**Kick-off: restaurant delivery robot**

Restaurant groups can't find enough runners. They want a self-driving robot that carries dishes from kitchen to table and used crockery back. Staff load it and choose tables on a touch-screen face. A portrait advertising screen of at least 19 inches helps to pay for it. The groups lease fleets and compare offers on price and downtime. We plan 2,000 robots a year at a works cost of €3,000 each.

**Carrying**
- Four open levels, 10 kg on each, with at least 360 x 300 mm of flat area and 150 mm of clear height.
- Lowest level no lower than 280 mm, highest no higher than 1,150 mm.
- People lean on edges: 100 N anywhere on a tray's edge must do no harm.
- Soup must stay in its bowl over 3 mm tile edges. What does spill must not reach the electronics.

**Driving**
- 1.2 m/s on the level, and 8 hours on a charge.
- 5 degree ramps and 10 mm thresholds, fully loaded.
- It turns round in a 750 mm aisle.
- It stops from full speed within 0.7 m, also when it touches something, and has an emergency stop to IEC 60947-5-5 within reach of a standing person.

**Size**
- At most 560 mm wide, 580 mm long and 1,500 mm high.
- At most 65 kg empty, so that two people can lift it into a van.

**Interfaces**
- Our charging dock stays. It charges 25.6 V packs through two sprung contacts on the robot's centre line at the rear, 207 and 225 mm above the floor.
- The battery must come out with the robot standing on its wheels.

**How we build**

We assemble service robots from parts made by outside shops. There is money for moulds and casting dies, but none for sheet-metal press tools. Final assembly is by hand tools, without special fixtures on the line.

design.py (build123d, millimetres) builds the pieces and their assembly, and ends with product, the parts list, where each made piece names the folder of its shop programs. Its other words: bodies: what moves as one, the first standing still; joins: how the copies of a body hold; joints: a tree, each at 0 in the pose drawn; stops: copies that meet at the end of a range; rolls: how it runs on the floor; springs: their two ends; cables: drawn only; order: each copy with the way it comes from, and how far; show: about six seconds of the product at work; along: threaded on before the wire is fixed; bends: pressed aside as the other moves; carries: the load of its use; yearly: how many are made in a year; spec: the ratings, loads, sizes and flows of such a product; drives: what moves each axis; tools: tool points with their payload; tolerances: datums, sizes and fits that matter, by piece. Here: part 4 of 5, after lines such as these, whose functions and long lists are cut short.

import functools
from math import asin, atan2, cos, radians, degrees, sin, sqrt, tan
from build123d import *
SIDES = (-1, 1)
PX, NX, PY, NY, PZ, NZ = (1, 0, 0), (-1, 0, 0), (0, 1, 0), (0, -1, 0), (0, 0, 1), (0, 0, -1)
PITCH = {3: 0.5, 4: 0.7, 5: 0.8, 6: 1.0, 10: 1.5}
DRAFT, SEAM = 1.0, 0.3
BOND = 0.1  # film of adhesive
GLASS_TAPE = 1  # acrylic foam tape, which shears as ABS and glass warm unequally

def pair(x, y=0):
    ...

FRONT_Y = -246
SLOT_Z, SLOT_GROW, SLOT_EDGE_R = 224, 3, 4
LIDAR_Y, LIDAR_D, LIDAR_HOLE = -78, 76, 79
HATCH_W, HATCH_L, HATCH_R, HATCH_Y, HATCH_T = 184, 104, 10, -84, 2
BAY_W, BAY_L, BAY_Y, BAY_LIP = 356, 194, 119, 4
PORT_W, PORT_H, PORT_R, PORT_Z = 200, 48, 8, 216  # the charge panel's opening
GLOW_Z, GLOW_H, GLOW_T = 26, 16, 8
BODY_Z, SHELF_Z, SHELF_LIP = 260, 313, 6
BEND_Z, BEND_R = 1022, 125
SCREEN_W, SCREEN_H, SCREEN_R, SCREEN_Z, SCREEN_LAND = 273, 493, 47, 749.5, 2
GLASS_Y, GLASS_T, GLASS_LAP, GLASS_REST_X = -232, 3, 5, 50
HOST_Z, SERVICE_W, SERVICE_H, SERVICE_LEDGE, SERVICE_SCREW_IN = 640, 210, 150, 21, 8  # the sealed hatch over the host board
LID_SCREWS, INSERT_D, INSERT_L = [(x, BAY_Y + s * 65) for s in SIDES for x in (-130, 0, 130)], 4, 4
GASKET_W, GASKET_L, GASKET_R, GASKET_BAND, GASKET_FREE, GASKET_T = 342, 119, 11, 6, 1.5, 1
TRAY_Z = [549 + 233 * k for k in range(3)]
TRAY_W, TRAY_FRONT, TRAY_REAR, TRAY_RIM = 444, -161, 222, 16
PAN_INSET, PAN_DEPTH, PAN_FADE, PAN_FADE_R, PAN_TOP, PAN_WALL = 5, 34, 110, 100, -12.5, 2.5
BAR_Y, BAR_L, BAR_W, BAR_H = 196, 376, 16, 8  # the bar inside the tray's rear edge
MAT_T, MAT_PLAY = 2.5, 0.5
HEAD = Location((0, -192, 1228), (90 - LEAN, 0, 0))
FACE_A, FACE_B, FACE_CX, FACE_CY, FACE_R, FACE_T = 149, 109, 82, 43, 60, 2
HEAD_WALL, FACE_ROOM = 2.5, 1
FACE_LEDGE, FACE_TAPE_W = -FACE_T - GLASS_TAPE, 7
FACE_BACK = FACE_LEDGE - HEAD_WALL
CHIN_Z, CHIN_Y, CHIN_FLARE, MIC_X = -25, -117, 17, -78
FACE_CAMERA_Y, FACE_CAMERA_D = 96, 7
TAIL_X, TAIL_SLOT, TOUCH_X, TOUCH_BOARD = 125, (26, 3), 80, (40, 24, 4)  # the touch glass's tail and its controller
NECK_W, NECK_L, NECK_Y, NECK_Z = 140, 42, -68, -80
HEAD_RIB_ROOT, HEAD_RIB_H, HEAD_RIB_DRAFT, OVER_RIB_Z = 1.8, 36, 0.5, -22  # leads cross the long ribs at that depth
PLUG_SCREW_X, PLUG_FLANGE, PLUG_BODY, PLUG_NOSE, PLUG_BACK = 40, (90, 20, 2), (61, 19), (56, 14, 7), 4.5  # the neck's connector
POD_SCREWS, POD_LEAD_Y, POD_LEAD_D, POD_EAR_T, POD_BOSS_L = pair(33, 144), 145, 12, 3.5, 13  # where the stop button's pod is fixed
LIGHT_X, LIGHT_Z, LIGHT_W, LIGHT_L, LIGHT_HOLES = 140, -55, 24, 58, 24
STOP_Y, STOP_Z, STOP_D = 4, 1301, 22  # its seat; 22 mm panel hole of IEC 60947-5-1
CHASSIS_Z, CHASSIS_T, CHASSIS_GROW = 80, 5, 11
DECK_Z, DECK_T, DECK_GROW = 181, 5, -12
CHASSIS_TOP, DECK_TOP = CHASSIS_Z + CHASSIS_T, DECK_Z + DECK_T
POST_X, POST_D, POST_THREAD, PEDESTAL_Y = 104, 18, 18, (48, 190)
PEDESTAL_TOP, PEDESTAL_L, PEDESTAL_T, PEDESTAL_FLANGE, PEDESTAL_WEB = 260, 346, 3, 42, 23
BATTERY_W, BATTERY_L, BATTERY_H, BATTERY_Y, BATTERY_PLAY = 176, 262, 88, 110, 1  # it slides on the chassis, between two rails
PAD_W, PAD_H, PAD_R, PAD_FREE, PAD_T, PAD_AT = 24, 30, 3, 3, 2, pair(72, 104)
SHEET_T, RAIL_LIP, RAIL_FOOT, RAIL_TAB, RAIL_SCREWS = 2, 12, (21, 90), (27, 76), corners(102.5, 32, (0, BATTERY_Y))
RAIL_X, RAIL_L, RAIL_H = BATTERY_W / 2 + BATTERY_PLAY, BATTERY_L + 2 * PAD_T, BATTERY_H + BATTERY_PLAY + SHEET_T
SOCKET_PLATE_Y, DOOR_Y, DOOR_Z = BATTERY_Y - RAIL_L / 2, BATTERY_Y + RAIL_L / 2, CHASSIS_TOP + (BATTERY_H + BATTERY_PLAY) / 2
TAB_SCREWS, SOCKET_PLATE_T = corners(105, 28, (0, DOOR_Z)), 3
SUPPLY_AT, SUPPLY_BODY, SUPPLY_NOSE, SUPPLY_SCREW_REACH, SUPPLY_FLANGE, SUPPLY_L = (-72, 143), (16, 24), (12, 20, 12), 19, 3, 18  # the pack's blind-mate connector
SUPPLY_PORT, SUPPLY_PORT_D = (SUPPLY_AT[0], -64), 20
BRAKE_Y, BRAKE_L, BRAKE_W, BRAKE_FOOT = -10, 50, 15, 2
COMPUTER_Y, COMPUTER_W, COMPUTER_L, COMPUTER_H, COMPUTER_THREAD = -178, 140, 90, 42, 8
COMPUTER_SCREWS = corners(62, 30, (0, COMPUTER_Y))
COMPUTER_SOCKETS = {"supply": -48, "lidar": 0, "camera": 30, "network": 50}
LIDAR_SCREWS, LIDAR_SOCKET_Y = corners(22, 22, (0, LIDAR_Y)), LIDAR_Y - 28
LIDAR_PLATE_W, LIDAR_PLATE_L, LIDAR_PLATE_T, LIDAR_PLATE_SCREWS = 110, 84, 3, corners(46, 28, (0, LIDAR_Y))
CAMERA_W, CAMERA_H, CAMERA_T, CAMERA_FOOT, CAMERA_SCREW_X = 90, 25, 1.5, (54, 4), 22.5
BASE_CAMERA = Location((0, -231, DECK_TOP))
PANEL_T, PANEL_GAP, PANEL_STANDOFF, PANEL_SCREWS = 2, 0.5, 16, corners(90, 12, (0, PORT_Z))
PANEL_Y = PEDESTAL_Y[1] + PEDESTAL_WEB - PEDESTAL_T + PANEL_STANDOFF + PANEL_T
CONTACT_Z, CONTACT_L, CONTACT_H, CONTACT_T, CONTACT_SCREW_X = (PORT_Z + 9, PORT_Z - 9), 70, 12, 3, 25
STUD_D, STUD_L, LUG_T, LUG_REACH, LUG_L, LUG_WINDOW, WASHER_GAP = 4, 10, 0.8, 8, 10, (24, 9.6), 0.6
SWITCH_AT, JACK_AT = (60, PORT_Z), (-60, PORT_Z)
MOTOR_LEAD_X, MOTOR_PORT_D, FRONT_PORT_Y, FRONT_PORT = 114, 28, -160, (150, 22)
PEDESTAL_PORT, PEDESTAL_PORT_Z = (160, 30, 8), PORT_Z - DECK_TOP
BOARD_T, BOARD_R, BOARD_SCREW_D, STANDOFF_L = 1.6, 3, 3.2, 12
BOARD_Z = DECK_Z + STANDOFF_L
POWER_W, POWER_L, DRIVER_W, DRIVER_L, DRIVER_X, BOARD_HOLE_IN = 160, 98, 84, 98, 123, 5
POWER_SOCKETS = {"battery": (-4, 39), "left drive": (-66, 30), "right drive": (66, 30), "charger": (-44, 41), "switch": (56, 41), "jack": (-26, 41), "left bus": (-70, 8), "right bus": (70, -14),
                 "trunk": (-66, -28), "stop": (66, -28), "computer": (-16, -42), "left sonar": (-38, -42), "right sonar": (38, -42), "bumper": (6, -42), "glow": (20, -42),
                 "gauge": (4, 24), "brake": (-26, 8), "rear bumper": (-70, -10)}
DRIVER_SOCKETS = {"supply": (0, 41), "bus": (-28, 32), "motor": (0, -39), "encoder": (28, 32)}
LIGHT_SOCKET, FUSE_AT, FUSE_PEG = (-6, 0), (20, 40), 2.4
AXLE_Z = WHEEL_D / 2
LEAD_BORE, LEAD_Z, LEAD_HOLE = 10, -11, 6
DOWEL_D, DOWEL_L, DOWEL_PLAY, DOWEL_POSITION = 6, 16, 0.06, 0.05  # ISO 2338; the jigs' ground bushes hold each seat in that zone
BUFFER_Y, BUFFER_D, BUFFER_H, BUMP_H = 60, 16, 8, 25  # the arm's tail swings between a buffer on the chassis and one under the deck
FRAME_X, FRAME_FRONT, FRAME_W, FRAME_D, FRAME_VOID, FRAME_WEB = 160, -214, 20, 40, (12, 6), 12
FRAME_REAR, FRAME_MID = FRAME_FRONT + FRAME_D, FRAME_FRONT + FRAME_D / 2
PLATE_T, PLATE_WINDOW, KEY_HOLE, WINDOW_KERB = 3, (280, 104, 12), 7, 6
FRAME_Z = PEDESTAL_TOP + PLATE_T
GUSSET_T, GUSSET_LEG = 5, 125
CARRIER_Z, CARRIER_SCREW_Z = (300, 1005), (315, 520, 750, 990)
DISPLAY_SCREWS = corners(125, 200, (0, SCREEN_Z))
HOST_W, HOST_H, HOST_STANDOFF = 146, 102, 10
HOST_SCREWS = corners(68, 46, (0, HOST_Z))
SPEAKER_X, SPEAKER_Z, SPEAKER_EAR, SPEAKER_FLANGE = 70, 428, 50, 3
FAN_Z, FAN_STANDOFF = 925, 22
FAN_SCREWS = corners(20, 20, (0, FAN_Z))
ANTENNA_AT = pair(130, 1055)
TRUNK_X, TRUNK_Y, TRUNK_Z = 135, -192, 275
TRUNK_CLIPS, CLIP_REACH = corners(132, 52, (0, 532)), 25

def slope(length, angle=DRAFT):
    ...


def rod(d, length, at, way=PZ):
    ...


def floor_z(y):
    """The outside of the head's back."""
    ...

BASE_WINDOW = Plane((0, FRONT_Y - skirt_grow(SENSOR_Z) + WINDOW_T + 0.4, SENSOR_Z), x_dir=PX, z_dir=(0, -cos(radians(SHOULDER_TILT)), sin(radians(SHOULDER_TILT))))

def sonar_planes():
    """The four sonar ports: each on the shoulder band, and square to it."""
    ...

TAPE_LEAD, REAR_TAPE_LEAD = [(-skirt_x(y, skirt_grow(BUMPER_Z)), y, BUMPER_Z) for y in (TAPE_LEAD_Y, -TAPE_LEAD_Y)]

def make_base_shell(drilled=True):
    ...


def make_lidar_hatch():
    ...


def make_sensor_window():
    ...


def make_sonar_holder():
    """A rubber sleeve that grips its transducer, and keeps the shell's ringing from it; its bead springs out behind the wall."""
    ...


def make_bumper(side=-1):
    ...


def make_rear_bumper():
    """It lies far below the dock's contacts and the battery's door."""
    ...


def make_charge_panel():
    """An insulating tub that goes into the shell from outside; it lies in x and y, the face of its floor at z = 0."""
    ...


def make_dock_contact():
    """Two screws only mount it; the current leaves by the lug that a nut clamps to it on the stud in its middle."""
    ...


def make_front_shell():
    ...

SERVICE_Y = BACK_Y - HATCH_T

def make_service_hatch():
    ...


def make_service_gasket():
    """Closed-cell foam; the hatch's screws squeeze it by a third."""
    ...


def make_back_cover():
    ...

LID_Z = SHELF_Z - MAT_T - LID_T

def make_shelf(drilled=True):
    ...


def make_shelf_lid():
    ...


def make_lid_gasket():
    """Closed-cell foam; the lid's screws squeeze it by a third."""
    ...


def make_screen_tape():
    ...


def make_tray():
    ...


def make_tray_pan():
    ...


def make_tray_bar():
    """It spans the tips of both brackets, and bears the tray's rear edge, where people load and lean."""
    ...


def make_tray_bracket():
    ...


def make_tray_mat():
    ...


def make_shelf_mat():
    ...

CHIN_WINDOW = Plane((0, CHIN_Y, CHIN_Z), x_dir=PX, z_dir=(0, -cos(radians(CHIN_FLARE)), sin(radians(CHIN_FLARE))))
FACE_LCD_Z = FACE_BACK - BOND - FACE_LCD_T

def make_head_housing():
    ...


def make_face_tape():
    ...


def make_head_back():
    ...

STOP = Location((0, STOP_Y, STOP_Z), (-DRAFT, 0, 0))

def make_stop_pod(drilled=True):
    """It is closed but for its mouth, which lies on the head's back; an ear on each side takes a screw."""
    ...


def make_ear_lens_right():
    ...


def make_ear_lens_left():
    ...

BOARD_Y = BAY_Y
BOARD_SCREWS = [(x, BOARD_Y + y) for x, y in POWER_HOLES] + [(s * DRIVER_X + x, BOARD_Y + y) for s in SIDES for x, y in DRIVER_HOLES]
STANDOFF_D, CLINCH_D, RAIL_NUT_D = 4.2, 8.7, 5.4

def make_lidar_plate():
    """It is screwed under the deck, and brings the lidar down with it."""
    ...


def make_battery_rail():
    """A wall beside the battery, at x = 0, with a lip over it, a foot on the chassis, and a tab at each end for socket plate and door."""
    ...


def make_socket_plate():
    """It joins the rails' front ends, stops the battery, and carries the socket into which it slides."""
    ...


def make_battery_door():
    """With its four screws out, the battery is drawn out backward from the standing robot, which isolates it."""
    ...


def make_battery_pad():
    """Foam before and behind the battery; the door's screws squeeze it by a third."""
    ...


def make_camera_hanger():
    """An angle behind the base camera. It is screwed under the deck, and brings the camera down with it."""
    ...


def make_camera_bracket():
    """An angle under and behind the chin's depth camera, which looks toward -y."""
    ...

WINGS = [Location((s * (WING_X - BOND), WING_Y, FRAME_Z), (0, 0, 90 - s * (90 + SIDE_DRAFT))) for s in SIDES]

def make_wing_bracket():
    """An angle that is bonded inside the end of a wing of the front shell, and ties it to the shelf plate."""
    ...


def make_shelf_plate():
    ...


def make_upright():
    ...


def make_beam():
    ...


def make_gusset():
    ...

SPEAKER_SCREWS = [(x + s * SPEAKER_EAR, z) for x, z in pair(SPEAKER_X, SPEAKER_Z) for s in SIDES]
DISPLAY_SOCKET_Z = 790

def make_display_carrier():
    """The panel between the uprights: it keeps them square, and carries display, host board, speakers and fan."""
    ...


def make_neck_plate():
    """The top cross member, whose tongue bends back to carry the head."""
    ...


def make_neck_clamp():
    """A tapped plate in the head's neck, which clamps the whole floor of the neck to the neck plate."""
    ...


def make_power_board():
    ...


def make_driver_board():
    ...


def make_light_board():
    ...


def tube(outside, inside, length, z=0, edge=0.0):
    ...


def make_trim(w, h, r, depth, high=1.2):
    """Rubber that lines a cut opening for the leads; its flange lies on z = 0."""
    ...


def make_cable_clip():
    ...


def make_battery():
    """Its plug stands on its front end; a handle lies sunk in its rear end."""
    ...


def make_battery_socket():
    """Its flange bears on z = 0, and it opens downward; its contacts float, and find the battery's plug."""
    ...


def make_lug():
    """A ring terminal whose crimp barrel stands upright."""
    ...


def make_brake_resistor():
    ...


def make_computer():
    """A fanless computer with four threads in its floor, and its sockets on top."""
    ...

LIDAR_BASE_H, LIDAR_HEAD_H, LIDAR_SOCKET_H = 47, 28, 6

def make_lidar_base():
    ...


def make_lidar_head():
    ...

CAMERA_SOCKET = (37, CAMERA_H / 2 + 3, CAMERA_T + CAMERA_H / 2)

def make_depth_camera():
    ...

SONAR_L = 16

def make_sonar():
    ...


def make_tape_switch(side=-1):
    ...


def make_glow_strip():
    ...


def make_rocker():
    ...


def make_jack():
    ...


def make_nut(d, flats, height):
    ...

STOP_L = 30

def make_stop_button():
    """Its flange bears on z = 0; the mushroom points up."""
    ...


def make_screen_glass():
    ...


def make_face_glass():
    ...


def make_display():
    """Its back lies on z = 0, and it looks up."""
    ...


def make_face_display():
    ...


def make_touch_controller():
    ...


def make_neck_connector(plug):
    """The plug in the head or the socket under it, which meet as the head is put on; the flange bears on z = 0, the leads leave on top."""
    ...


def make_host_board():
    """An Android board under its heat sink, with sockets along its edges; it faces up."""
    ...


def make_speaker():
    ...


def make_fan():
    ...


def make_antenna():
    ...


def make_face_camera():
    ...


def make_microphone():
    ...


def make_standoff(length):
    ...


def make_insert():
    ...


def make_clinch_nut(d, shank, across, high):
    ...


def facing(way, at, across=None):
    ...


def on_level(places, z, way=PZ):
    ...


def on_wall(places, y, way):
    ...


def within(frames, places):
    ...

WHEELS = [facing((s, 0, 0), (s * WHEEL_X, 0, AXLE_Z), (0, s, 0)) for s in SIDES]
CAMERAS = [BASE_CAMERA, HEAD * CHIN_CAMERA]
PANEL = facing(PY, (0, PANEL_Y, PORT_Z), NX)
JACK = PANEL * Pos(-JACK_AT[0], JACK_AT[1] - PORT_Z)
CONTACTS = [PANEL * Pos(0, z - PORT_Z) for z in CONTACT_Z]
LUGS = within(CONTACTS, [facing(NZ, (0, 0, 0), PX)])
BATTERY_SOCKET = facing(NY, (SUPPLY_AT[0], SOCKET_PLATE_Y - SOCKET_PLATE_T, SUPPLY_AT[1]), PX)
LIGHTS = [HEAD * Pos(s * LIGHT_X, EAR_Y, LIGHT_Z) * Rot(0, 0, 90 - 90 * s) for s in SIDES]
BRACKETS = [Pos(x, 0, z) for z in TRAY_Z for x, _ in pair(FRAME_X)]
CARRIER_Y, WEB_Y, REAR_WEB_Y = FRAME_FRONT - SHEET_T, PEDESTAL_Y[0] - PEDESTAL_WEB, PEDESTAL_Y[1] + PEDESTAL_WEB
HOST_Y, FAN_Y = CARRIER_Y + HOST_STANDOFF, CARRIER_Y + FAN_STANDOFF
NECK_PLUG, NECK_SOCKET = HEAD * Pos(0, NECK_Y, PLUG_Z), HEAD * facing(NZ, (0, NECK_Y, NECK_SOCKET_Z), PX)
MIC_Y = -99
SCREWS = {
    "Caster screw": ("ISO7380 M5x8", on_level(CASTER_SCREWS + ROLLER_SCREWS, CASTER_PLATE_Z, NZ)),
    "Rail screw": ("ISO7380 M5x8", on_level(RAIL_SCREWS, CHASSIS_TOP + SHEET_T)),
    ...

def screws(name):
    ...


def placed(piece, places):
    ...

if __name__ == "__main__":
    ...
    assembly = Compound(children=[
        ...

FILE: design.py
        # Supply
        *placed(make_battery_rail(), [facing(PZ, (s * RAIL_X, BATTERY_Y, CHASSIS_TOP), (s, 0, 0)) for s in SIDES]),  # Battery rail
        *placed(make_clinch_nut(4, RAIL_NUT_D, 7.9, 2), on_wall(TAB_SCREWS, SOCKET_PLATE_Y + SHEET_T, PY) + on_wall(TAB_SCREWS, DOOR_Y - SHEET_T, NY)),  # Rail nut
        facing(NY, (0, SOCKET_PLATE_Y, 0), PX) * make_socket_plate(),  # Socket plate-1
        BATTERY_SOCKET * make_battery_socket(),  # Battery socket-1
        Pos(0, BATTERY_Y, CHASSIS_TOP) * make_battery(),  # Battery-1
        facing(PY, (0, DOOR_Y, DOOR_Z), NX) * make_battery_door(),  # Battery door-1
        *placed(make_battery_pad(), on_wall(PAD_AT, SOCKET_PLATE_Y, PY) + on_wall(PAD_AT, DOOR_Y, NY)),  # Battery pad
        *placed(make_standoff(PANEL_STANDOFF), on_wall(PANEL_SCREWS, REAR_WEB_Y - PEDESTAL_T, PY)),  # Panel standoff
        PANEL * make_charge_panel(),  # Charge panel-1
        *placed(make_dock_contact(), CONTACTS),  # Dock contact
        *placed(rod(STUD_D, STUD_L, (0, 0, 0)), within(LUGS, [Pos(0, 0, -CONTACT_T)])),  # Contact stud
        *placed(make_lug(), LUGS),  # Contact lug
        *placed(tube(9, 4.3, 0.5), within(LUGS, [Pos(0, 0, LUG_T)])),  # Contact washer
        *placed(make_nut(STUD_D, 7, 3.2), within(LUGS, [Pos(0, 0, LUG_T + WASHER_GAP)])),  # Contact nut
        PANEL * Pos(-SWITCH_AT[0], SWITCH_AT[1] - PORT_Z) * make_rocker(),  # Main switch-1
        JACK * make_jack(),  # Charging socket-1
        JACK * facing(NZ, (0, 0, -PANEL_T)) * make_nut(8, 13, 4),  # Socket nut-1
        # Electronics of the base
        Pos(0, COMPUTER_Y, CHASSIS_TOP) * make_computer(),  # Navigation computer-1
        *placed(make_standoff(STANDOFF_L), on_level(BOARD_SCREWS, DECK_Z)),  # Deck standoff
        Pos(0, BOARD_Y, BOARD_Z) * make_power_board(),  # Power board-1
        *placed(make_driver_board(), [Pos(s * DRIVER_X, BOARD_Y, BOARD_Z) for s in SIDES]),  # Driver board
        Pos(0, BRAKE_Y, DECK_TOP) * make_brake_resistor(),  # Brake resistor-1
        Pos(0, 0, DECK_Z - LIDAR_PLATE_T) * make_lidar_plate(),  # Lidar plate-1
        Pos(0, LIDAR_Y, DECK_Z) * make_lidar_base(),  # Lidar base-1
        Pos(0, LIDAR_Y, DECK_Z + LIDAR_BASE_H + SEAM) * make_lidar_head(),  # Lidar head-1
        Pos(0, 0, DECK_Z - CAMERA_T) * make_camera_hanger(),  # Camera hanger-1
        CAMERAS[1] * make_camera_bracket(),  # Camera bracket-1
        *placed(make_depth_camera(), CAMERAS),  # Depth camera
        # Base shell
        Location() * make_base_shell(),  # Base shell-1
        Pos(0, 0, SLOT_Z - HATCH_T) * make_lidar_hatch(),  # Lidar hatch-1
        *placed(make_sensor_window(), [BASE_WINDOW.location, HEAD * CHIN_WINDOW.location]),  # Sensor window
        *placed(make_sonar_holder(), [p.location for p in sonar_planes()]),  # Sonar holder
        *placed(make_sonar(), [p.location for p in sonar_planes()]),  # Sonar
        Location() * make_tape_switch(),  # Tape switch-1
        Location() * make_bumper(),  # Bumper-1
        Location() * make_tape_switch(1),  # Rear tape switch-1
        Location() * make_rear_bumper(),  # Rear bumper-1
        Location() * make_glow_strip(),  # Glow strip-1
        # Shelf and column frame
        Pos(0, 0, PEDESTAL_TOP) * make_shelf_plate(),  # Shelf plate-1
        Pos(0, BAY_Y, FRAME_Z) * make_trim(*PLATE_WINDOW, PLATE_T, WINDOW_KERB),  # Window trim-1
        *placed(make_beam(), [facing(PY, (s * FRAME_X, FRAME_REAR, FRAME_Z + FRAME_D / 2), PX) for s in SIDES]),  # Beam
        *placed(make_upright(), [Pos(s * FRAME_X, FRAME_MID, FRAME_Z) for s in SIDES]),  # Upright
        *placed(make_gusset(), [facing(PX, (s * (FRAME_X - (FRAME_W + GUSSET_T) / 2) - GUSSET_T / 2, FRAME_FRONT, FRAME_Z), PY) for s in SIDES]),  # Gusset
        facing(NY, (0, FRAME_FRONT, 0), PX) * make_display_carrier(),  # Display carrier-1
        Location() * make_neck_plate(),  # Neck plate-1
        NECK_SOCKET * make_neck_connector(False),  # Neck socket-1
        facing(NY, (0, CARRIER_Y, SCREEN_Z), PX) * make_display(),  # Display-1
        *placed(make_standoff(HOST_STANDOFF), on_wall(HOST_SCREWS, CARRIER_Y, PY)),  # Host standoff
        facing(PY, (0, HOST_Y, HOST_Z), NX) * make_host_board(),  # Host board-1
        *placed(make_standoff(FAN_STANDOFF), on_wall(FAN_SCREWS, CARRIER_Y, PY)),  # Fan standoff
        facing(PY, (0, FAN_Y, FAN_Z), NX) * make_fan(),  # Fan-1
        *placed(make_speaker(), on_wall(pair(SPEAKER_X, SPEAKER_Z), FRAME_FRONT, PY)),  # Speaker
        *placed(make_clinch_nut(3, STANDOFF_D, 6.3, 1.5), on_wall(SPEAKER_SCREWS, CARRIER_Y, NY)),  # Speaker nut
        *placed(make_cable_clip(), on_wall(TRUNK_CLIPS, FRAME_FRONT, PY)),  # Cable clip
        *placed(make_antenna(), on_wall(ANTENNA_AT, FRAME_FRONT + BOND, PY)),  # Antenna
        # Body shells
        Location() * make_front_shell(),  # Front shell-1
        *placed(make_wing_bracket(), WINGS),  # Wing bracket
        facing(PY, (0, GLASS_Y, SCREEN_Z), NX) * make_screen_tape(),  # Screen tape-1
        facing(PY, (0, GLASS_Y + GLASS_TAPE, SCREEN_Z), NX) * make_screen_glass(),  # Screen glass-1
        Location() * make_shelf(),  # Shelf-1
        *placed(make_insert(), on_level(LID_SCREWS, LID_Z)),  # Lid insert
        Pos(0, BAY_Y, LID_Z - GASKET_FREE) * make_lid_gasket(),  # Lid gasket-1
        Pos(0, BAY_Y, LID_Z) * make_shelf_lid(),  # Shelf lid-1
        Pos(0, 0, SHELF_Z - MAT_T) * make_shelf_mat(),  # Shelf mat-1
        Location() * make_back_cover(),  # Back cover-1
        facing(PY, (0, SERVICE_Y, HOST_Z), NX) * make_service_hatch(),  # Service hatch-1
        facing(NY, (0, SERVICE_Y, HOST_Z), PX) * make_service_gasket(),  # Service gasket-1
        # Trays
        *placed(make_tray_bracket(), BRACKETS),  # Tray bracket
        *placed(make_tray_pan(), [Pos(0, 0, z) for z in TRAY_Z]),  # Tray pan
        *placed(make_tray_bar(), [Pos(0, BAR_Y, z - TRAY_RIM + PAN_WALL) for z in TRAY_Z]),  # Tray bar
        *placed(make_tray(), [Pos(0, 0, z) for z in TRAY_Z]),  # Tray
        *placed(make_tray_mat(), [Pos(0, 0, z - MAT_T) for z in TRAY_Z]),  # Tray mat
        # Head
        HEAD * make_head_back(),  # Head back-1
        HEAD * Pos(0, NECK_Y, NECK_Z + HEAD_WALL) * make_neck_clamp(),  # Neck clamp-1
        NECK_PLUG * make_neck_connector(True),  # Neck plug-1
        HEAD * make_head_housing(),  # Head housing-1
        HEAD * Pos(0, 0, FACE_LEDGE) * make_face_tape(),  # Face tape-1
        HEAD * make_face_glass(),  # Face glass-1
        HEAD * make_ear_lens_left(),  # Ear lens left-1
        HEAD * make_ear_lens_right(),  # Ear lens right-1
        *placed(make_light_board(), LIGHTS),  # Light board
        HEAD * Pos(0, 0, FACE_LCD_Z) * make_face_display(),  # Face display-1
        HEAD * Pos(TOUCH_X, 0, FACE_LCD_Z - BOND) * make_touch_controller(),  # Touch controller-1
        HEAD * Pos(0, FACE_CAMERA_Y, FACE_BACK - BOND) * make_face_camera(),  # Face camera-1
        HEAD * Pos(MIC_X, MIC_Y, FACE_BACK - BOND) * make_microphone(),  # Microphone-1
        Location() * make_stop_pod(),  # Stop pod-1
        STOP * make_stop_button(),  # Stop button-1
        STOP * facing(NZ, (0, 0, -HEAD_WALL)) * make_nut(STOP_D, 27, 4),  # Stop nut-1
        # Screws
        *screws("Caster screw"),  # Caster screw
        *screws("Rail screw"),  # Rail screw
        *screws("Socket plate screw"),  # Socket plate screw
        *screws("Door screw"),  # Door screw
        *screws("Post screw"),  # Post screw
        *screws("Deck screw"),  # Deck screw
        *screws("Block screw"),  # Block screw
        *screws("Cap screw"),  # Cap screw
        *screws("Lower seat screw"),  # Lower seat screw
        *screws("Upper seat screw"),  # Upper seat screw
        *screws("Hub screw"),  # Hub screw
        *screws("Hanger screw"),  # Hanger screw
        *screws("Computer screw"),  # Computer screw
        *screws("Socket screw"),  # Socket screw
        *screws("Panel screw"),  # Panel screw
        *screws("Contact screw"),  # Contact screw
        *screws("Lidar screw"),  # Lidar screw
        *screws("Lidar plate screw"),  # Lidar plate screw
        *screws("Camera screw"),  # Camera screw
        *screws("Board screw"),  # Board screw
        *screws("Skirt screw"),  # Skirt screw
        *screws("Hatch screw"),  # Hatch screw
        *screws("Gusset screw"),  # Gusset screw
        *screws("Plate screw"),  # Plate screw
        *screws("Frame screw"),  # Frame screw
        *screws("Carrier screw"),  # Carrier screw
        *screws("Display screw"),  # Display screw
        *screws("Host screw"),  # Host screw
        *screws("Speaker screw"),  # Speaker screw
        *screws("Fan screw"),  # Fan screw
        *screws("Shell screw"),  # Shell screw
        *screws("Wing screw"),  # Wing screw
        *screws("Shelf screw"),  # Shelf screw
        *screws("Lid screw"),  # Lid screw
        *screws("Cover screw"),  # Cover screw
        *screws("Service screw"),  # Service screw
        *screws("Bracket screw"),  # Bracket screw
        *screws("Tray screw"),  # Tray screw
        *screws("Bar screw"),  # Bar screw
        *screws("Connector screw"),  # Connector screw
        *screws("Neck screw"),  # Neck screw
        *screws("Light screw"),  # Light screw
        *screws("Face screw"),  # Face screw
        *screws("Chin screw"),  # Chin screw
        *screws("Head screw"),  # Head screw
        *screws("Pod screw"),  # Pod screw
    ])


# ---------------------------------------------------------------- harness


def lead(d, finish, *path):
    """A cable along straight runs, each corner rounded to 3.5 diameters. A body's name in the path holds for what follows it."""
    body, points = "frame", []
    for item in path:
        if isinstance(item, str):
            body = item
        else:
            points.append((body, Vector(item)))
    ways = [(b - a).normalized() for (_, a), (_, b) in zip(points, points[1:])]
    through = [(*points[0], ways[0])]
    for (body, corner), before, after in zip(points[1:], ways, ways[1:]):
        back = slope(3.5 * d, before.get_angle(after) / 2)
        through += [(body, corner - before * back, before), (body, corner + after * back, after)]
    through.append((*points[-1], ways[-1]))
    return {"d": d, "finish": finish + " rubber", "through": [[body, [round(v, 2) for v in at], [round(v, 3) for v in way]] for body, at, way in through]}


def into(frame, *points):
    return [(frame * Pos(*p)).position for p in points]

def socket(name, height, side=0, shift=0):
    """The last two points of a lead that comes down into a socket of the power board, or of one side's driver."""
    x, y = DRIVER_SOCKETS[name] if side else POWER_SOCKETS[name]
    return [(side * DRIVER_X + x + shift, BOARD_Y + y, z) for z in (height, BOARD_Z + BOARD_T)]


def from_computer(name, height):
    return [(COMPUTER_SOCKETS[name], FRONT_PORT_Y, z) for z in (CHASSIS_TOP + COMPUTER_H + 4, height)]


def wheel_leads(s, side, wheel):
    """Three phases of 1.5 mm2 and the encoder's lead of eight cores: over the deck, down in a slack bow, through the middle of the chassis's lined notch, and into the shaft."""
    leads, x = [], s * MOTOR_LEAD_X
    # Each one's diameter and colour, its place in the shaft's bore, and its place in the cross hole
    for k, (d, colour, (u, v), (across, along)) in enumerate(((2.3, "yellow", (-2.3, -1.2), (-1.2, 0.7)), (2.3, "green", (0, -2.4), (0, -1.35)), (2.3, "blue", (2.3, -1.2), (1.2, 0.7)),
                                                              (3.5, "black", (0, 1.6), (0, 0.9)))):
        start = socket("motor", 234, s, 7.5 * (k - 1)) if k < 3 else socket("encoder", 222, s)
        end = [(across, 22, LEAD_Z + along), (across, 22, -2)] if k < 3 else [(across, -28, LEAD_Z + along)]
        leads.append(lead(d, colour, *start[::-1], (x + 2 * u, 48, 216 + v), (x + 2 * u, 2 * v, 216 + v), (x + 2 * u, 2 * v, DECK_Z - 12), f"{side} arm",
                          (x + s * 10 + 1.5 * u, 30 + 1.5 * v, AXLE_Z + 45), (x + s * v, s * u, AXLE_Z + v), *into(wheel, (u, v, LEAD_Z - 20), (across, v, LEAD_Z + along), *end)))
    return leads


def over_deck(x, z):
    """Past the lidar, and through the window of the front pedestal."""
    return [(x, -110, z), (x, -15, z), (0.6 * x, 28, z + 10)]


def to_head(d, colour, port_x, column, head):
    """Two leads in line: up the column to the neck's socket, and from its plug on inside the head."""
    return [lead(d, colour, *column, (port_x, TRUNK_Y, BEND_Z + 24), *into(NECK_SOCKET, (port_x, 0, PLUG_BACK + 16), (port_x, 0, PLUG_BACK))),
            lead(d, colour, *into(NECK_PLUG, (port_x, 0, PLUG_BACK)), *head)]


def from_host(lane_x):
    return [(lane_x, HOST_Y + 7, z) for z in (HOST_Z + HOST_H / 2, FAN_Z + 35)]


REAR_Y, HOST_LANE, TOUCH_Z = PEDESTAL_Y[1], HOST_Y + 7, FACE_LCD_Z - BOND - TOUCH_BOARD[2]
# The pack's two cores and its gauge's lead: diameter, colour, place in the bundle, and socket on the power board
SUPPLY_LEADS = ((4, "black", 4.4, "battery", -3.6), (4, "red", 0, "battery", 3.6), (3, "grey", -4.4, "gauge", 0))
CABLES = [
    *(lead(d, colour, *into(BATTERY_SOCKET, (0, u, SUPPLY_L)), (x, y + u, SUPPLY_AT[1] + u), (x, y + u, 204 - u), (x, -15, 204 - u), (x + 8, 40, 218 - u), (x + 22, 75, 242 - u), *socket(name, 242 - u, 0, shift))
      for d, colour, u, name, shift in SUPPLY_LEADS for x, y in [SUPPLY_PORT]),
    *(lead(2, "white", (s * (BRAKE_L / 2 + 8), BRAKE_Y, DECK_TOP + BRAKE_W / 2 + 1.5), (s * (BRAKE_L / 2 + 8), BRAKE_Y, 218), (2 * s, 14, 218), (2 * s, 60, 218), *socket("brake", 228, 0, 2 * s)) for s in SIDES),
    *(lead(2, "brown", (x, PANEL_Y - 17, SWITCH_AT[1]), (x, REAR_Y, SWITCH_AT[1]), *socket("switch", 222, 0, 4 * s)) for s in SIDES for x in [SWITCH_AT[0] + 3.5 * s]),
    lead(3.5, "black", (JACK_AT[0], PANEL_Y - 13, JACK_AT[1]), (JACK_AT[0], REAR_Y + 6, JACK_AT[1]), *socket("jack", 222)),
    # The dock leads are crimped in the contacts' lugs
    *(lead(2.6, colour, *into(lug, (LUG_REACH, 0, LUG_L), (LUG_REACH, 0, LUG_L + 20)), (POWER_SOCKETS["charger"][0] + shift, REAR_Y - 6 + shift, 232), *socket("charger", 232, 0, shift))
      for lug, shift, colour in zip(LUGS, (2.5, -2.5), ("red", "black"))),
    *(lead(3.2, colour, *socket(f"{side} drive", 236 + shift, 0, shift)[::-1], *socket("supply", 236 + shift, s, shift)) for s, side in zip(SIDES, ("left", "right")) for shift, colour in ((2.5, "red"), (-2.5, "black"))),
    *(lead(4, "grey", *socket(f"{side} bus", 226)[::-1], *socket("bus", 226, s)) for s, side in zip(SIDES, ("left", "right"))),
    *(cable for s, side, wheel in zip(SIDES, ("left", "right"), WHEELS) for cable in wheel_leads(s, side, wheel)),
    lead(4, "black", *from_computer("supply", 210), *over_deck(COMPUTER_SOCKETS["supply"], 210)[1:], *socket("computer", 224)),
    lead(3.5, "black", *from_computer("lidar", 152), (0, LIDAR_SOCKET_Y, 152), (0, LIDAR_SOCKET_Y, DECK_Z - LIDAR_SOCKET_H)),
    lead(3.5, "black", *from_computer("camera", DECK_TOP + CAMERA_SOCKET[2]), *into(BASE_CAMERA, CAMERA_SOCKET)),
    *(lead(2.5, "grey", p.origin - p.z_dir * SONAR_L, p.origin - p.z_dir * (SONAR_L + 12), *over_deck(s * (58 + 4 * k), 203), *socket(f"{side} sonar", 220, 0, s * (4 * k - 2)))
      for s, side, ports in zip(SIDES, ("left", "right"), (sonar_planes()[:2], sonar_planes()[2:])) for k, p in enumerate(ports)),
    *(lead(2.5, "grey", *start, (lane, FRONT_PORT_Y, 150), (lane, FRONT_PORT_Y, 196), *over_deck(lane, 196), *socket(name, 218))
      for name, lane, start in (("bumper", -60, [Vector(TAPE_LEAD) - (BOND, 0, 0), Vector(TAPE_LEAD) + (15, 0, 0), Vector(TAPE_LEAD) + (15, 0, 70), (-190, -150, 150)]),
                                ("glow", 62, [(12, FRONT_Y - 12, GLOW_Z + GLOW_H), (12, FRONT_Y - 4, CHASSIS_Z - 12), (12, FRONT_Y - 4, 150)]))),
    # The rear bumper's lead rises behind the wheel, passes the deck's edge, and crosses the left driver under the encoder's lead
    lead(2.5, "grey", Vector(REAR_TAPE_LEAD) - (BOND, 0, 0), *(Vector(REAR_TAPE_LEAD) + (15, 0, rise) for rise in (0, 92)), (-215, REAR_TAPE_LEAD[1], 212), *socket("rear bumper", 212)),
    lead(7, "black", *socket("trunk", TRUNK_Z)[::-1], (-TRUNK_X, -60, TRUNK_Z), (-TRUNK_X, TRUNK_Y, TRUNK_Z), (-TRUNK_X, TRUNK_Y, HOST_Z - 15), (-HOST_W / 2, HOST_LANE, HOST_Z - 15)),
    lead(5, "blue", *from_computer("network", 210), (COMPUTER_SOCKETS["network"], -15, 210), (46, 40, 222), (48, 105, 222), (48, 105, TRUNK_Z), (TRUNK_X, -60, TRUNK_Z), (TRUNK_X, TRUNK_Y, TRUNK_Z),
         (TRUNK_X, TRUNK_Y, HOST_Z - 15), (HOST_W / 2, HOST_LANE, HOST_Z - 15)),
    *to_head(4, "yellow", 25, [*socket("stop", TRUNK_Z)[::-1], (TRUNK_X - 7, -60, TRUNK_Z), (TRUNK_X - 7, TRUNK_Y + 6, TRUNK_Z), (TRUNK_X - 7, TRUNK_Y + 6, FAN_Z)],
             into(HEAD, (25, NECK_Y, -42), (0, POD_LEAD_Y, -42), (0, POD_LEAD_Y, floor_z(POD_LEAD_Y) - 9)) + into(STOP, (0, 2 - STOP_D / 2, 4 - STOP_L))),
    lead(4, "black", (-8, CARRIER_Y + 9, DISPLAY_SOCKET_Z), (-8, CARRIER_Y + 9, DISPLAY_SOCKET_Z - 20), (-8, HOST_LANE, HOST_Z + 80), (-8, HOST_LANE, HOST_Z + HOST_H / 2)),
    *(lead(2.5, "red", (s * SPEAKER_X, HOST_LANE, SPEAKER_Z + 22), (s * SPEAKER_X, HOST_LANE, 490), (s * 45, HOST_LANE, 550), (s * 45, HOST_LANE, HOST_Z - HOST_H / 2)) for s in SIDES),
    lead(2.5, "red", (8, FAN_Y + 7, FAN_Z - 25), (8, FAN_Y + 7, FAN_Z - 40), (8, HOST_LANE, HOST_Z + 80), (8, HOST_LANE, HOST_Z + HOST_H / 2)),
    *(lead(1.5, "black", (x, FRAME_FRONT + 3, z - 23), (x, FRAME_FRONT + 3, CARRIER_Z[1]), (0.9 * x, HOST_LANE, HOST_Z + 20), (s * HOST_W / 2, HOST_LANE, HOST_Z + 20)) for s, (x, z) in zip(SIDES, ANTENNA_AT)),
    *to_head(4, "black", 0, from_host(32), into(HEAD, (0, NECK_Y, -55), (-10, -30, -38), (-10, -30, FACE_LCD_Z - 4))),
    *to_head(3.5, "black", -24, from_host(-56), into(HEAD, (-24, NECK_Y, -57), (-37, -42, -46), (-37, -52, CHIN_Z)) + into(CAMERAS[1], CAMERA_SOCKET)),
    *to_head(2.5, "grey", -16, from_host(-44), into(HEAD, (-16, NECK_Y, -48), (-45, -25, OVER_RIB_Z - 4), (-95, -40, OVER_RIB_Z - 4), (MIC_X, MIC_Y, -46), (MIC_X, MIC_Y, FACE_BACK - BOND - 26))),
    *to_head(2.5, "black", 8, from_host(44), into(HEAD, (8, NECK_Y, -45), (30, 40, -35), (8, FACE_CAMERA_Y, -30), (8, FACE_CAMERA_Y, FACE_BACK - BOND - 5))),
    *to_head(2.5, "black", 20, from_host(38), into(HEAD, (20, NECK_Y, -30), (TOUCH_X - 10, 0, -30), (TOUCH_X - 10, 0, TOUCH_Z))),
    lead(0.3, "orange", *into(HEAD, (TAIL_X, 0, -FACE_T), (TAIL_X, 0, TOUCH_Z + 2), (TOUCH_X + TOUCH_BOARD[0] / 2, 0, TOUCH_Z + 2))),
    *(cable for port, lane, light in zip((-8, 16), (-32, 56), LIGHTS) for k, colour in ((-1, "red"), (1, "black"))
      for cable in to_head(1.3, colour, port + k, from_host(lane + k), into(HEAD, (port + k, NECK_Y, OVER_RIB_Z + k)) + into(light, *((LIGHT_SOCKET[0], LIGHT_SOCKET[1] + k, z) for z in (OVER_RIB_Z - LIGHT_Z, BOARD_T))))),
]


# ---------------------------------------------------------------- product


def made(material, finish, **words):
    return {"material": material, "finish": finish, **words}


def bought(name, finish, material, grams, **words):
    return {"bought": name, "finish": finish, "material": material, "grams": grams, **words}


def thread(male, d, start, way, length, pitch=None):
    return {"male": male, "d": d, "pitch": pitch or PITCH[d], "from": list(start), "to": list(Vector(start) + Vector(way) * length)}


def of(name, *numbers):
    """Copies of a piece; of a screw, all unless numbers are given."""
    return [f"{name}-{k}" for k in numbers or range(1, len(SCREWS[name][1]) + 1)]


def run(name, first, last):
    return of(name, *range(first, last + 1))


def put(copies, way=None, travel=30):
    copies = [copies] if isinstance(copies, str) else copies
    return {"put": copies, "from": list(way), "travel": travel} if way else {"put": copies}


def group(name, *steps):
    return {"group": name, "steps": list(steps)}


def hinge(name, on, moves, at, axis, **words):
    return {"name": name, "type": "hinge", "on": on, "moves": moves, "at": list(at), "axis": list(axis), **words}


WHITE, BLACK, ZINC_STEEL, CYAN = "#f2f2f5 plastic", "#141416 plastic", "zinc steel", "#19e6e6 plastic"
MADE = {
    **{name: made("ABS", WHITE) for name in ("Base shell", "Lidar hatch", "Front shell", "Shelf", "Back cover", "Head housing")},
    **{name: made("ABS", "#b9babf plastic") for name in ("Head back", "Stop pod")},
    **{name: made("aluminium 5052-H32", "#f2f2f5 paint") for name in ("Service hatch", "Battery door")},
    "Tray": made("ABS", "#d8d8dc plastic"),
    "Tray pan": made("ABS", "#26262a plastic"),
    "Tray bracket": made("aluminium A380", "#77787d paint"),
    "Tray mat": made("silicone", "#a9aaae rubber"),
    "Shelf mat": made("silicone", "#a9aaae rubber"),
    "Bumper": made("rubber EPDM", "black rubber"),
    "Rear bumper": made("rubber EPDM", "black rubber"),
    "Sonar holder": made("rubber EPDM", "black rubber"),
    "Sensor window": made("acrylic", BLACK),
    "Ear lens left": made("PC", CYAN),
    "Ear lens right": made("PC", CYAN),
    "Charge panel": made("ABS V0", BLACK),
    "Dock contact": made("brass C360", "nickel"),
    **{name: made("mild steel S235", ZINC_STEEL) for name in ("Chassis", "Pedestal", "Gusset", "Neck clamp", "Swing arm", "Axle cap", "Socket plate")},
    "Neck plate": made("structural steel S355", ZINC_STEEL),
    **{name: made("steel DC01", ZINC_STEEL) for name in ("Battery rail", "Camera hanger", "Camera bracket", "Wing bracket")},
    "Shelf plate": made("aluminium 5052-H32", "black paint"),
    **{name: made("aluminium 5052-H32", "aluminium") for name in ("Deck", "Lidar plate", "Display carrier", "Shelf lid")},
    **{name: made("aluminium 6061-T6", "aluminium") for name in ("Post", "Tray bar", "Pivot block")},
    **{name: made("aluminium 6063-T6", "aluminium") for name in ("Upright", "Beam")},
    **{name: made("foam", "black rubber") for name in ("Battery pad", "Lid gasket", "Service gasket", "Screen tape", "Face tape")},
    "Pivot pin": made("steel C45", "blackened steel"),
    "Wheel shaft": made("steel C45", "blackened steel"),
    "Spring": made("spring steel", "blackened steel"),
    "Spring seat": made("acetal (POM)", BLACK),
    "Hub cup": made("aluminium A380", "aluminium"),
    "Hub cover": made("aluminium A380", "aluminium"),
    "Tyre": made("TPU", "#303034 rubber"),
    **{name: made("FR4", "green plastic") for name in ("Power board", "Driver board", "Light board")},
}
MOTOR, ENCODER = "frameless outrunner torque motor 24 V 160 W, 8 N m, 200 rpm", "ring encoder 1400 lines with three commutation tracks, 5 V"
CASTER = "shock-absorbing twin-wheel plate castor 60 mm, 60 kg, treads of 75 Shore A, 50 N/mm over 8 mm"
ROLLER, LIDAR = "fixed plate castor 60 mm with a soft wheel", "scanning lidar 25 m on its brushless motor, 5 V 2.5 W"
STOP_BUTTON = "emergency stop button 22 mm, 40 mm mushroom, two NC contacts"
BOUGHT = {
    "Stator": bought(MOTOR, "copper", "electrical steel M400-50A", 1450),
    "Magnet ring": bought(MOTOR, "steel", "mild steel S235", 380),
    "Encoder head": bought(ENCODER, BLACK, "PBT-GF30", 15),
    "Encoder ring": bought(ENCODER, "steel", "stainless steel 430", 25),
    "Key": bought("parallel key DIN 6885 A 5 x 5 x 12", "steel", "steel C45", 2),
    **{f"{place} bearing {ring}": {"bought": f"BEARING {size}"} for place, size in (("Cover", 6004), ("Cup", 6002)) for ring in ("inner", "outer")},
    "Wave washer": bought("bearing preload wave washer 15.3 x 19.8 x 0.3, 1.6 free, 100 N at 1", "blackened steel", "spring steel", 0.3, flexible=True),
    "Lead grommet": bought("flanged cable grommet for a 10 mm hole", "black rubber", "rubber EPDM", 1),
    "Lead sleeve": bought("insulating sleeve 6 x 0.3", "white rubber", "silicone", 0.1),
    "Motor grommet": bought("open grommet for a 28 mm hole", "black rubber", "rubber EPDM", 1),
    **{f"{place} trim": bought(f"rubber edge trim for an opening of {w} x {h}", "black rubber", "rubber EPDM", 4)
       for place, (w, h, *_) in (("Pedestal", PEDESTAL_PORT), ("Front", FRONT_PORT))},
    "Battery grommet": bought("open grommet for a 20 mm hole", "black rubber", "rubber EPDM", 1),
    "Notch trim": bought("self-gripping rubber edge trim for 5 mm plate", "black rubber", "rubber EPDM", 3),
    "Window trim": bought("rubber edge trim with a 6 mm raised bead, for 3 mm sheet", "black rubber", "rubber EPDM", 20),
    "Cable clip": bought("adhesive stand-off cable clip, 16 mm", WHITE, "PA6", 1.5),
    "Bush": bought("flanged sintered bronze bush 18 x 22 x 8", "bronze", "sintered bronze", 10),
    "Dowel": {"bought": f"ISO2338 {DOWEL_D}x{DOWEL_L}"},
    "Lid insert": {"bought": f"INSERT M3x{INSERT_L}"},
    **{name: bought(f"rubber buffer {BUFFER_D} x {high} with M5 stud", "black rubber", "rubber NR", grams, threads=[thread(True, 5, (0, 0, 0), NZ, CHASSIS_T)])
       for name, high, grams in (("Buffer", BUFFER_H, 4), ("Bump buffer", BUMP_H, 8))},
    "Caster plate": bought(CASTER, ZINC_STEEL, "steel DC01", 150),
    "Caster fork": bought(CASTER, ZINC_STEEL, "steel DC01", 100),
    "Caster link": bought(CASTER, ZINC_STEEL, "steel DC01", 50),
    "Caster cushion": bought(CASTER, "#c8a028 rubber", "TPU", 3),
    "Caster wheel": bought(CASTER, "#55565a plastic", "PA6", 85),
    "Caster tread": bought(CASTER, "#55565a rubber", "TPU", 17),
    "Roller fork": bought(ROLLER, ZINC_STEEL, "steel DC01", 125),
    "Roller wheel": bought(ROLLER, "#55565a rubber", "TPU", 75),
    "Battery": bought("slide-in LiFePO4 battery 25.6 V 30 Ah, 40 A, with protection board, thermistor and a charge gauge on CAN", "#2a4f8f plastic", "ABS", 5200),
    "Battery socket": bought("floating blind-mate socket, 2 poles of 60 A and 3 signal poles", BLACK, "PBT-GF30", 14),
    "Contact stud": {"bought": f"STUD M{STUD_D}x{STUD_L}"},
    "Contact lug": bought("right-angle ring terminal M4 for 1.5 mm2, tinned", "nickel", "copper", 1),
    "Contact washer": {"bought": f"DIN137 M{STUD_D}"},
    "Contact nut": {"bought": f"ISO4032 M{STUD_D}"},
    "Brake resistor": bought("aluminium-clad resistor 3.3 ohm, rated 50 W; it takes 150 J in each emergency stop", "aluminium", "aluminium 6063-T6", 32),
    "Neck socket": bought("blind-mate drawer socket, 50 poles of 2 A", BLACK, "PBT-GF30", 18),
    "Neck plug": bought("blind-mate drawer plug, 50 poles of 2 A", BLACK, "PBT-GF30", 18),
    "Main switch": {"bought": "SWITCH rocker"},
    "Charging socket": {"bought": "JACK 5.5x2.1"},
    "Socket nut": {"bought": "ISO4035 M8x1"},
    "Navigation computer": bought("fanless computer 24 V 15 W", "#303034 paint", "aluminium 6063-T6", 750, threads=[thread(False, 4, (x, y - COMPUTER_Y, 0), PZ, COMPUTER_THREAD) for x, y in COMPUTER_SCREWS]),
    "Lidar base": bought(LIDAR, BLACK, "ABS", 130, threads=[thread(False, 3, (x, y - LIDAR_Y, 0), PZ, 8) for x, y in LIDAR_SCREWS]),
    "Lidar head": bought(LIDAR, BLACK, "PC", 70),
    "Depth camera": bought("stereo depth camera 90 x 25 x 25, USB 5 V 2 W", "#303034 paint", "aluminium 6061-T6", 75,
                           threads=[thread(False, 3, (x, CAMERA_H / 2, CAMERA_SOCKET[2]), NY, 6) for x, _ in pair(CAMERA_SCREW_X)]),
    "Sonar": bought("ultrasonic ranger 16 mm, 5 V 0.1 W", BLACK, "aluminium 6061-T6", 6),
    **{name: bought("safety tape switch 7 x 3, normally open, with an 8k2 end resistor", "black rubber", "rubber EPDM", 20) for name in ("Tape switch", "Rear tape switch")},
    "Glow strip": bought("flexible LED neon strip 16 x 8, cyan, 12 V 8 W", CYAN, "PVC", 250),
    "Display": bought("LCD module 21.5 inch, 12 V 18 W", BLACK, "galvanised steel DX51D", 2200, threads=[thread(False, 4, (x, z - SCREEN_Z, 0), PZ, 7) for x, z in DISPLAY_SCREWS]),
    "Screen glass": bought("toughened cover glass 3 mm", "#1b1046 plastic", "glass", 1050),
    "Host board": bought("Android board 24 V 8 W, with display, sound and USB outputs", "green plastic", "FR4", 160),
    "Fan": bought("fan 50 x 15, 12 V 1 W", BLACK, "PBT-GF30", 28),
    "Speaker": bought("boxed speaker 8 ohm 10 W", BLACK, "ABS", 140),
    "Antenna": bought("adhesive Wi-Fi antenna", BLACK, "ABS", 6),
    "Face glass": bought("capacitive touch glass 2 mm with flat tail", "#08080a plastic", "glass", 290),
    "Touch controller": bought("touch controller, USB 5 V 0.3 W", "green plastic", "FR4", 5),
    "Face display": bought("LCD module 10.1 inch, 5 V 3 W", BLACK, "galvanised steel DX51D", 260),
    "Face camera": bought("camera module with a sealed lens, USB 5 V 0.5 W", BLACK, "FR4", 4),
    "Microphone": bought("microphone module in a rubber boot, 3.3 V", "black rubber", "rubber EPDM", 4),
    "Stop button": bought(STOP_BUTTON, "#c0281e plastic", "PA6", 35, threads=[thread(True, STOP_D, (0, 0, 0), NZ, 14, 1.5)]),
    "Stop nut": bought("panel nut M22 x 1.5", BLACK, "PA6", 2, threads=[thread(False, STOP_D, (0, 0, 0), PZ, 4, 1.5)]),
    "Clinch nut": {"bought": "CLINCH M6"},
    "Rail nut": {"bought": "CLINCH M4"},
    "Speaker nut": {"bought": "CLINCH M3"},
    **{f"{name} standoff": {"bought": f"STANDOFF M3x{length}"} for name, length in (("Deck", STANDOFF_L), ("Host", HOST_STANDOFF), ("Fan", FAN_STANDOFF), ("Panel", PANEL_STANDOFF))},
    **{name: {"bought": size} for name, (size, _) in SCREWS.items()},
}

HANDS = list(zip((1, 2), SIDES, ("left", "right")))  # copy, side, name
OUT, IN_HEAD, UP_HEAD = (tuple(Plane(HEAD).z_dir), tuple(-Plane(HEAD).z_dir), tuple(Plane(HEAD).y_dir))


def wheel_steps(k, s, side):
    """A hub wheel is closed on the bench; its arm is pinned to the block, comes in from the side and rises with the block's dowels into the chassis; then the wheel is clamped in."""
    outward, inward = (s, 0, 0), (-s, 0, 0)
    return [
        group(f"{side} cup", put(f"Hub cup-{k}"), {"put": [f"Tyre-{k}"], "in_place": "poured"}, put(f"Magnet ring-{k}", inward, 35), put([f"Cup bearing inner-{k}", f"Cup bearing outer-{k}"], inward, 40)),
        group(f"{side} cover", put(f"Hub cover-{k}"), put([f"Cover bearing inner-{k}", f"Cover bearing outer-{k}"], outward, 15), put(f"Encoder ring-{k}", outward, 10)),
        group(f"{side} stator", put(f"Stator-{k}"), put(f"Encoder head-{k}", inward, 20)),
        group(f"{side} axle", put(f"Wheel shaft-{k}"), put(f"Key-{k}", PZ, 10), put(f"Lead sleeve-{2 * k - 1}", NZ, 10), put(f"Lead sleeve-{2 * k}", PZ, 10), put(f"@{side} stator", outward, 40),
              put(f"Wave washer-{k}", outward, 15)),
        group(f"{side} wheel", put(f"@{side} cup"), put(f"@{side} axle", inward, 45), put(f"@{side} cover", inward, 50), put(run("Hub screw", 6 * k - 5, 6 * k), inward, 15),
              put(f"Lead grommet-{k}", inward, 10)),
        group(f"{side} block", put(f"Pivot block-{k}"), put(of("Dowel", 2 * k - 1, 2 * k), PZ, 15)),
        group(f"{side} arm", put(f"Swing arm-{k}"), put(f"Bush-{2 * k - 1}", NX, 12), put(f"Bush-{2 * k}", PX, 12), put(f"Spring seat-{k}", PZ, 10), put(f"Lower seat screw-{k}", PZ, 25),
              put(f"Pivot pin-{k}", outward, 65), put(f"@{side} block", inward, 40)),
        {"put": [f"@{side} arm"], "path": [[0, 0, -CHASSIS_T - 2], [s * 150, 0, 0]]}, put(run("Block screw", 4 * k - 3, 4 * k), PZ, 20),
        put(f"@{side} wheel", NZ, 170), put(f"Axle cap-{k}", NZ, 20), put(of("Cap screw", 2 * k - 1, 2 * k), NZ, 25),
    ]


def tray_steps(k):
    return [put(of("Tray bracket", 2 * k - 1, 2 * k), PY, 20), put(run("Bracket screw", 4 * k - 3, 4 * k), PY, 20),
            *({"put": [f"{name}-{k}"], "path": [[0, 0, 30], [0, 420, 0]]} for name in ("Tray pan", "Tray bar")), put(of("Bar screw", 2 * k - 1, 2 * k), NZ, 20),
            {"put": [f"Tray-{k}"], "path": [[0, 0, 30], [0, 420, 0]]}, put(run("Tray screw", 6 * k - 5, 6 * k), NZ, 20)]


ORDER = [
    put("Chassis-1"),
    *(put([*(f"Caster {part}-{k}" for part in ("plate", "fork", "link", "cushion", "wheel")), *of("Caster tread", 2 * k - 1, 2 * k)], NZ) for k in range(1, 5)),
    put(["Roller fork-1", "Roller wheel-1"], NZ), put(of("Caster screw"), NZ, 10),
    put(of("Buffer", 1, 2), PZ, 10), *(put(f"Notch trim-{k}", (s, 0, 0), 45) for k, s, _ in HANDS),
    *(group(f"{side} rail", put(f"Battery rail-{k}"), put(of("Rail nut", 2 * k - 1, 2 * k), PY, 10), put(of("Rail nut", 2 * k + 3, 2 * k + 4), NY, 10)) for k, _, side in HANDS),
    group("bay", put("Socket plate-1"), put("Battery socket-1", NY, 15), put(of("Socket screw"), NY, 12), put(of("Battery pad", 1, 2), PY, 10), put("@left rail", PY, 10), put("@right rail", PY, 10),
          put(of("Socket plate screw"), NY, 12)),
    put("@bay", PZ, 20), put(of("Rail screw"), PZ, 15), put(run("Post", 1, 6), PZ, 100), put(of("Post screw"), NZ, 20),
    *(step for hand in HANDS for step in wheel_steps(*hand)), put(of("Spring", 1, 2), PZ, 15),
    *(group(f"{name} camera", put(holder), put(f"Depth camera-{k}", away), put(of("Camera screw", 2 * k - 1, 2 * k), behind, 10))
      for k, name, holder, away, behind in ((1, "base", "Camera hanger-1", NY, PY), (2, "chin", "Camera bracket-1", tuple(-Vector(UP_HEAD)), UP_HEAD))),
    group("deck", put("Deck-1"), put(run("Deck standoff", 1, len(BOARD_SCREWS)), NZ, 15), put(["Front trim-1", "Battery grommet-1", *of("Motor grommet", 1, 2)], PZ, 10),
          put(of("Spring seat", 3, 4) + of("Bump buffer", 1, 2), NZ, 10), put(of("Upper seat screw"), NZ, 20),
          put(["Power board-1", *of("Driver board", 1, 2), "Brake resistor-1"], PZ, 10), put(of("Board screw"), PZ, 10)),
    put("@deck", PZ, 45),
    group("pedestal 1", put("Pedestal-1"), put(of("Clinch nut", 1, 2), NZ, 10), put(["Pedestal trim-1", *of("Motor grommet", 3, 4)], NY, 8)),
    group("pedestal 2", put("Pedestal-2"), put(of("Clinch nut", 3, 4), NZ, 10), put(run("Panel standoff", 1, 4), NY, 20), put("Pedestal trim-2", PY, 8)),
    put("@pedestal 1", PZ, 40), put("@pedestal 2", PZ, 40), put(of("Deck screw"), PZ, 25),
    group("rear bumper", put("Rear tape switch-1"), put("Rear bumper-1", PY, 220)),
    group("skirt", put("Base shell-1"), put("Sensor window-1", NY, 10), put("Tape switch-1", NY, 220), put("Bumper-1", NY, 220),
          {"put": ["@rear bumper"], "path": [[0, 0, 30], [0, 220, 0]]},  # the skirt is narrower higher up, so they pass its widest place there
          *(put(f"{name}-{k + 1}", tuple(p.z_dir), 20) for k, p in enumerate(sonar_planes()) for name in ("Sonar holder", "Sonar"))),
    put("@skirt", PZ, 240), put(of("Skirt screw"), PZ, 80), put("Glow strip-1", NZ, 50), put("Lidar hatch-1", PZ, 45), put(of("Hatch screw"), PZ, 15),
    *(group(f"contact {k}", put(f"Dock contact-{k}"), put(f"Contact stud-{k}", PY, 12), *(put(f"Contact {part}-{k}", NY, 12) for part in ("lug", "washer", "nut"))) for k in (1, 2)),
    group("port", put("Charge panel-1"), put("@contact 1", PY, 25), put("@contact 2", PY, 25), put(of("Contact screw"), NY, 10), put("Main switch-1", PY, 35), put("Charging socket-1", PY, 30),
          put("Socket nut-1", NY, 15)),
    put("@port", PY, 40), put(of("Panel screw"), PY, 20),
    group("carrier", put("Display carrier-1"), put(run("Host standoff", 1, 4) + run("Fan standoff", 1, 4) + run("Speaker nut", 1, 4), NY, 25), put("Display-1", NY, 20), put(of("Display screw"), PY, 12),
          put(["Host board-1", "Fan-1", *of("Speaker", 1, 2), *run("Cable clip", 1, 4)], PY, 20), put(of("Host screw") + of("Fan screw") + of("Speaker screw"), PY, 25)),
    group("neck", put("Neck plate-1"), put("Neck socket-1", IN_HEAD, 15), put(of("Connector screw", 1, 2), IN_HEAD, 10)),
    group("frame", put("Shelf plate-1"), put("Window trim-1", PZ, 10), put(of("Beam", 1, 2), PZ, 10), put(of("Plate screw"), NZ, 15), put(of("Gusset", 1, 2), PZ, 45), put(of("Upright", 1, 2), PZ, 130),
          *(put(run("Gusset screw", 4 * k - 3, 4 * k), (-s, 0, 0)) for k, s, _ in HANDS), put("@carrier", NY, 45), put("@neck", NY, 20), put(of("Carrier screw"), NY, 15), put(of("Antenna", 1, 2), PY, 10)),
    put("@frame", PZ, 20), put(of("Frame screw"), PZ, 55),
    group("front", put("Front shell-1"), put("Screen tape-1", PY, 20), put("Screen glass-1", PY, 20), put("Wing bracket-1", PX, 30), put("Wing bracket-2", NX, 30)),
    put("@front", NY, 420), put(of("Shell screw"), PY, 20), put(of("Wing screw"), PZ, 10),
    group("shelf", put("Shelf-1"), put(run("Lid insert", 1, len(LID_SCREWS)), PZ, 10)), {"put": ["@shelf"], "path": [[0, 0, 25], [0, 460, 0]]}, put(of("Shelf screw"), PZ, 20), put("Back cover-1", PY, 120), put(of("Cover screw"), PY, 20),
    group("lid", put("Shelf lid-1"), put("Lid gasket-1", NZ, 10)), put("@lid", PZ, 20), put(of("Lid screw"), PZ, 15),
    group("pod", put("Stop pod-1"), put("Stop button-1", tuple(Plane(STOP).z_dir), 35), {"put": ["Stop nut-1"], "path": [list(Plane(STOP).z_dir * (2 - STOP_L)), [0, -90, 0]]}),
    group("head back", put("Head back-1"), put("@pod", PY, 20), put(of("Pod screw"), IN_HEAD, 15), put(of("Light board", 1, 2), OUT, 20), put(of("Light screw"), OUT, 15),
          put("Neck clamp-1", OUT, 45), put("Neck plug-1", OUT, 50), put(of("Connector screw", 3, 4), OUT, 15)),
    group("head", put("Head housing-1"), put("Ear lens left-1", PX, 15), put("Ear lens right-1", NX, 15), put("Sensor window-2", tuple(-Vector(UP_HEAD)), 10),
          put(["Face display-1", "Face camera-1", "Microphone-1"], IN_HEAD, 70), put(of("Face screw"), IN_HEAD, 12), put("Touch controller-1", IN_HEAD, 60),
          put("@chin camera", IN_HEAD, 50), put(of("Chin screw"), IN_HEAD, 15),
          put("Face tape-1", OUT, 10), put("Face glass-1", OUT, 10), put("@head back", IN_HEAD, 70), put(of("Head screw"), IN_HEAD, 75)),
    put("@head", OUT, 50), put(of("Neck screw"), IN_HEAD, 70),
    *(step for k in (3, 2, 1) for step in tray_steps(k)), put(["Shelf mat-1", *run("Tray mat", 1, 3)], PZ, 20),
    group("hatch", put("Service hatch-1"), put("Service gasket-1", NY, 10)), put("@hatch", PY, 15), put(of("Service screw"), PY, 15),
    # Base camera, computer and lidar go in last and from below, and the battery from behind, the way they come out in service
    {"put": ["@base camera"], "path": [[0, 0, -45], [0, 130, 0], [0, 0, -160]]}, put(of("Hanger screw"), NZ, 15),
    {"put": ["Navigation computer-1"], "path": [[0, 0, 2], [0, 88, 0], [0, 0, -140]]}, put(of("Computer screw"), NZ, 15),
    group("lidar", put("Lidar plate-1"), put(["Lidar base-1", "Lidar head-1"], PZ, 10), put(of("Lidar screw"), NZ, 15)), put("@lidar", NZ, 260), put(of("Lidar plate screw"), NZ, 15),
    put("Battery-1", PY, 300), group("door", put("Battery door-1"), put(of("Battery pad", 3, 4), NY, 10)), put("@door", PY, 20), put(of("Door screw"), PY, 15),
]

JOINS = [
    *([f"{a}-{k}", f"{b}-{k}", how] for k in (1, 2) for a, b, how in (
        ("Tyre", "Hub cup", "overmould"), ("Magnet ring", "Hub cup", "glue"), ("Encoder ring", "Hub cover", "glue"), ("Encoder head", "Stator", "glue"), ("Stator", "Wheel shaft", "press"),
        ("Cup bearing outer", "Hub cup", "press"), ("Cover bearing outer", "Hub cover", "press"),
        ("Lead grommet", "Wheel shaft", "press"), ("Pivot pin", "Pivot block", "press"), ("Contact stud", "Dock contact", "press"), ("Pedestal trim", "Pedestal", "press"))),
    *([f"{a}-{k}", f"{b}-{(k + 1) // 2}", how] for k in range(1, 5) for a, b, how in (
        ("Bush", "Swing arm", "press"), ("Dowel", "Pivot block", "press"), ("Clinch nut", "Pedestal", "press"), ("Lead sleeve", "Wheel shaft", "glue"))),
    *([copy, "Shelf-1", "press"] for copy in run("Lid insert", 1, len(LID_SCREWS))),
    *([copy, "Deck-1", "press"] for copy in run("Deck standoff", 1, len(BOARD_SCREWS))),
    *([copy, "Display carrier-1", "press"] for copy in run("Host standoff", 1, 4) + run("Fan standoff", 1, 4) + run("Speaker nut", 1, 4)),
    *([copy, "Display carrier-1", "glue"] for copy in run("Cable clip", 1, 4)),
    *([copy, "Deck-1", "press"] for copy in ("Front trim-1", "Battery grommet-1", *of("Motor grommet", 1, 2))),
    *([copy, "Pedestal-1", "press"] for copy in of("Motor grommet", 3, 4)),
    *([copy, "Pedestal-2", "press"] for copy in run("Panel standoff", 1, 4)),
    *([f"Rail nut-{k + 1}", f"Battery rail-{k // 2 % 2 + 1}", "press"] for k in range(8)),
    *([copy, "Chassis-1", "clamp"] for copy in of("Notch trim", 1, 2)),
    ["Neck clamp-1", "Head back-1", "glue"], ["Window trim-1", "Shelf plate-1", "press"], ["Lid gasket-1", "Shelf lid-1", "glue"], ["Service gasket-1", "Service hatch-1", "glue"],
    ["Screen glass-1", "Screen tape-1", "glue"], ["Face glass-1", "Face tape-1", "glue"], ["Touch controller-1", "Face display-1", "glue"],
    ["Rear tape switch-1", "Rear bumper-1", "glue"],
    *([f"Battery pad-{k}", on, "glue"] for k, on in ((1, "Socket plate-1"), (2, "Socket plate-1"), (3, "Battery door-1"), (4, "Battery door-1"))),
    *(join for k in range(1, 5) for join in ([f"Sonar holder-{k}", "Base shell-1", "press"], [f"Sonar-{k}", f"Sonar holder-{k}", "press"])),
    ["Main switch-1", "Charge panel-1", "snap"],
    *([copy, "Base shell-1", "glue"] for copy in ("Sensor window-1", "Tape switch-1", "Bumper-1", "Rear tape switch-1", "Rear bumper-1", "Glow strip-1")),
    *([copy, "Head housing-1", "glue"] for copy in ("Sensor window-2", "Face tape-1", "Ear lens left-1", "Ear lens right-1", "Face camera-1", "Microphone-1")),
    *([copy, "Neck plate-1", "glue"] for copy in of("Antenna", 1, 2)),
    *([copy, "Front shell-1", "glue"] for copy in ("Screen tape-1", *of("Wing bracket", 1, 2))),
    ["Shelf mat-1", "Shelf-1", "rests"], *([f"Tray mat-{k}", f"Tray-{k}", "rests"] for k in (1, 2, 3)),
]

BODIES = {"frame": ["Chassis-1"], "lidar head": ["Lidar head-1"], "roller": ["Roller wheel-1"]}
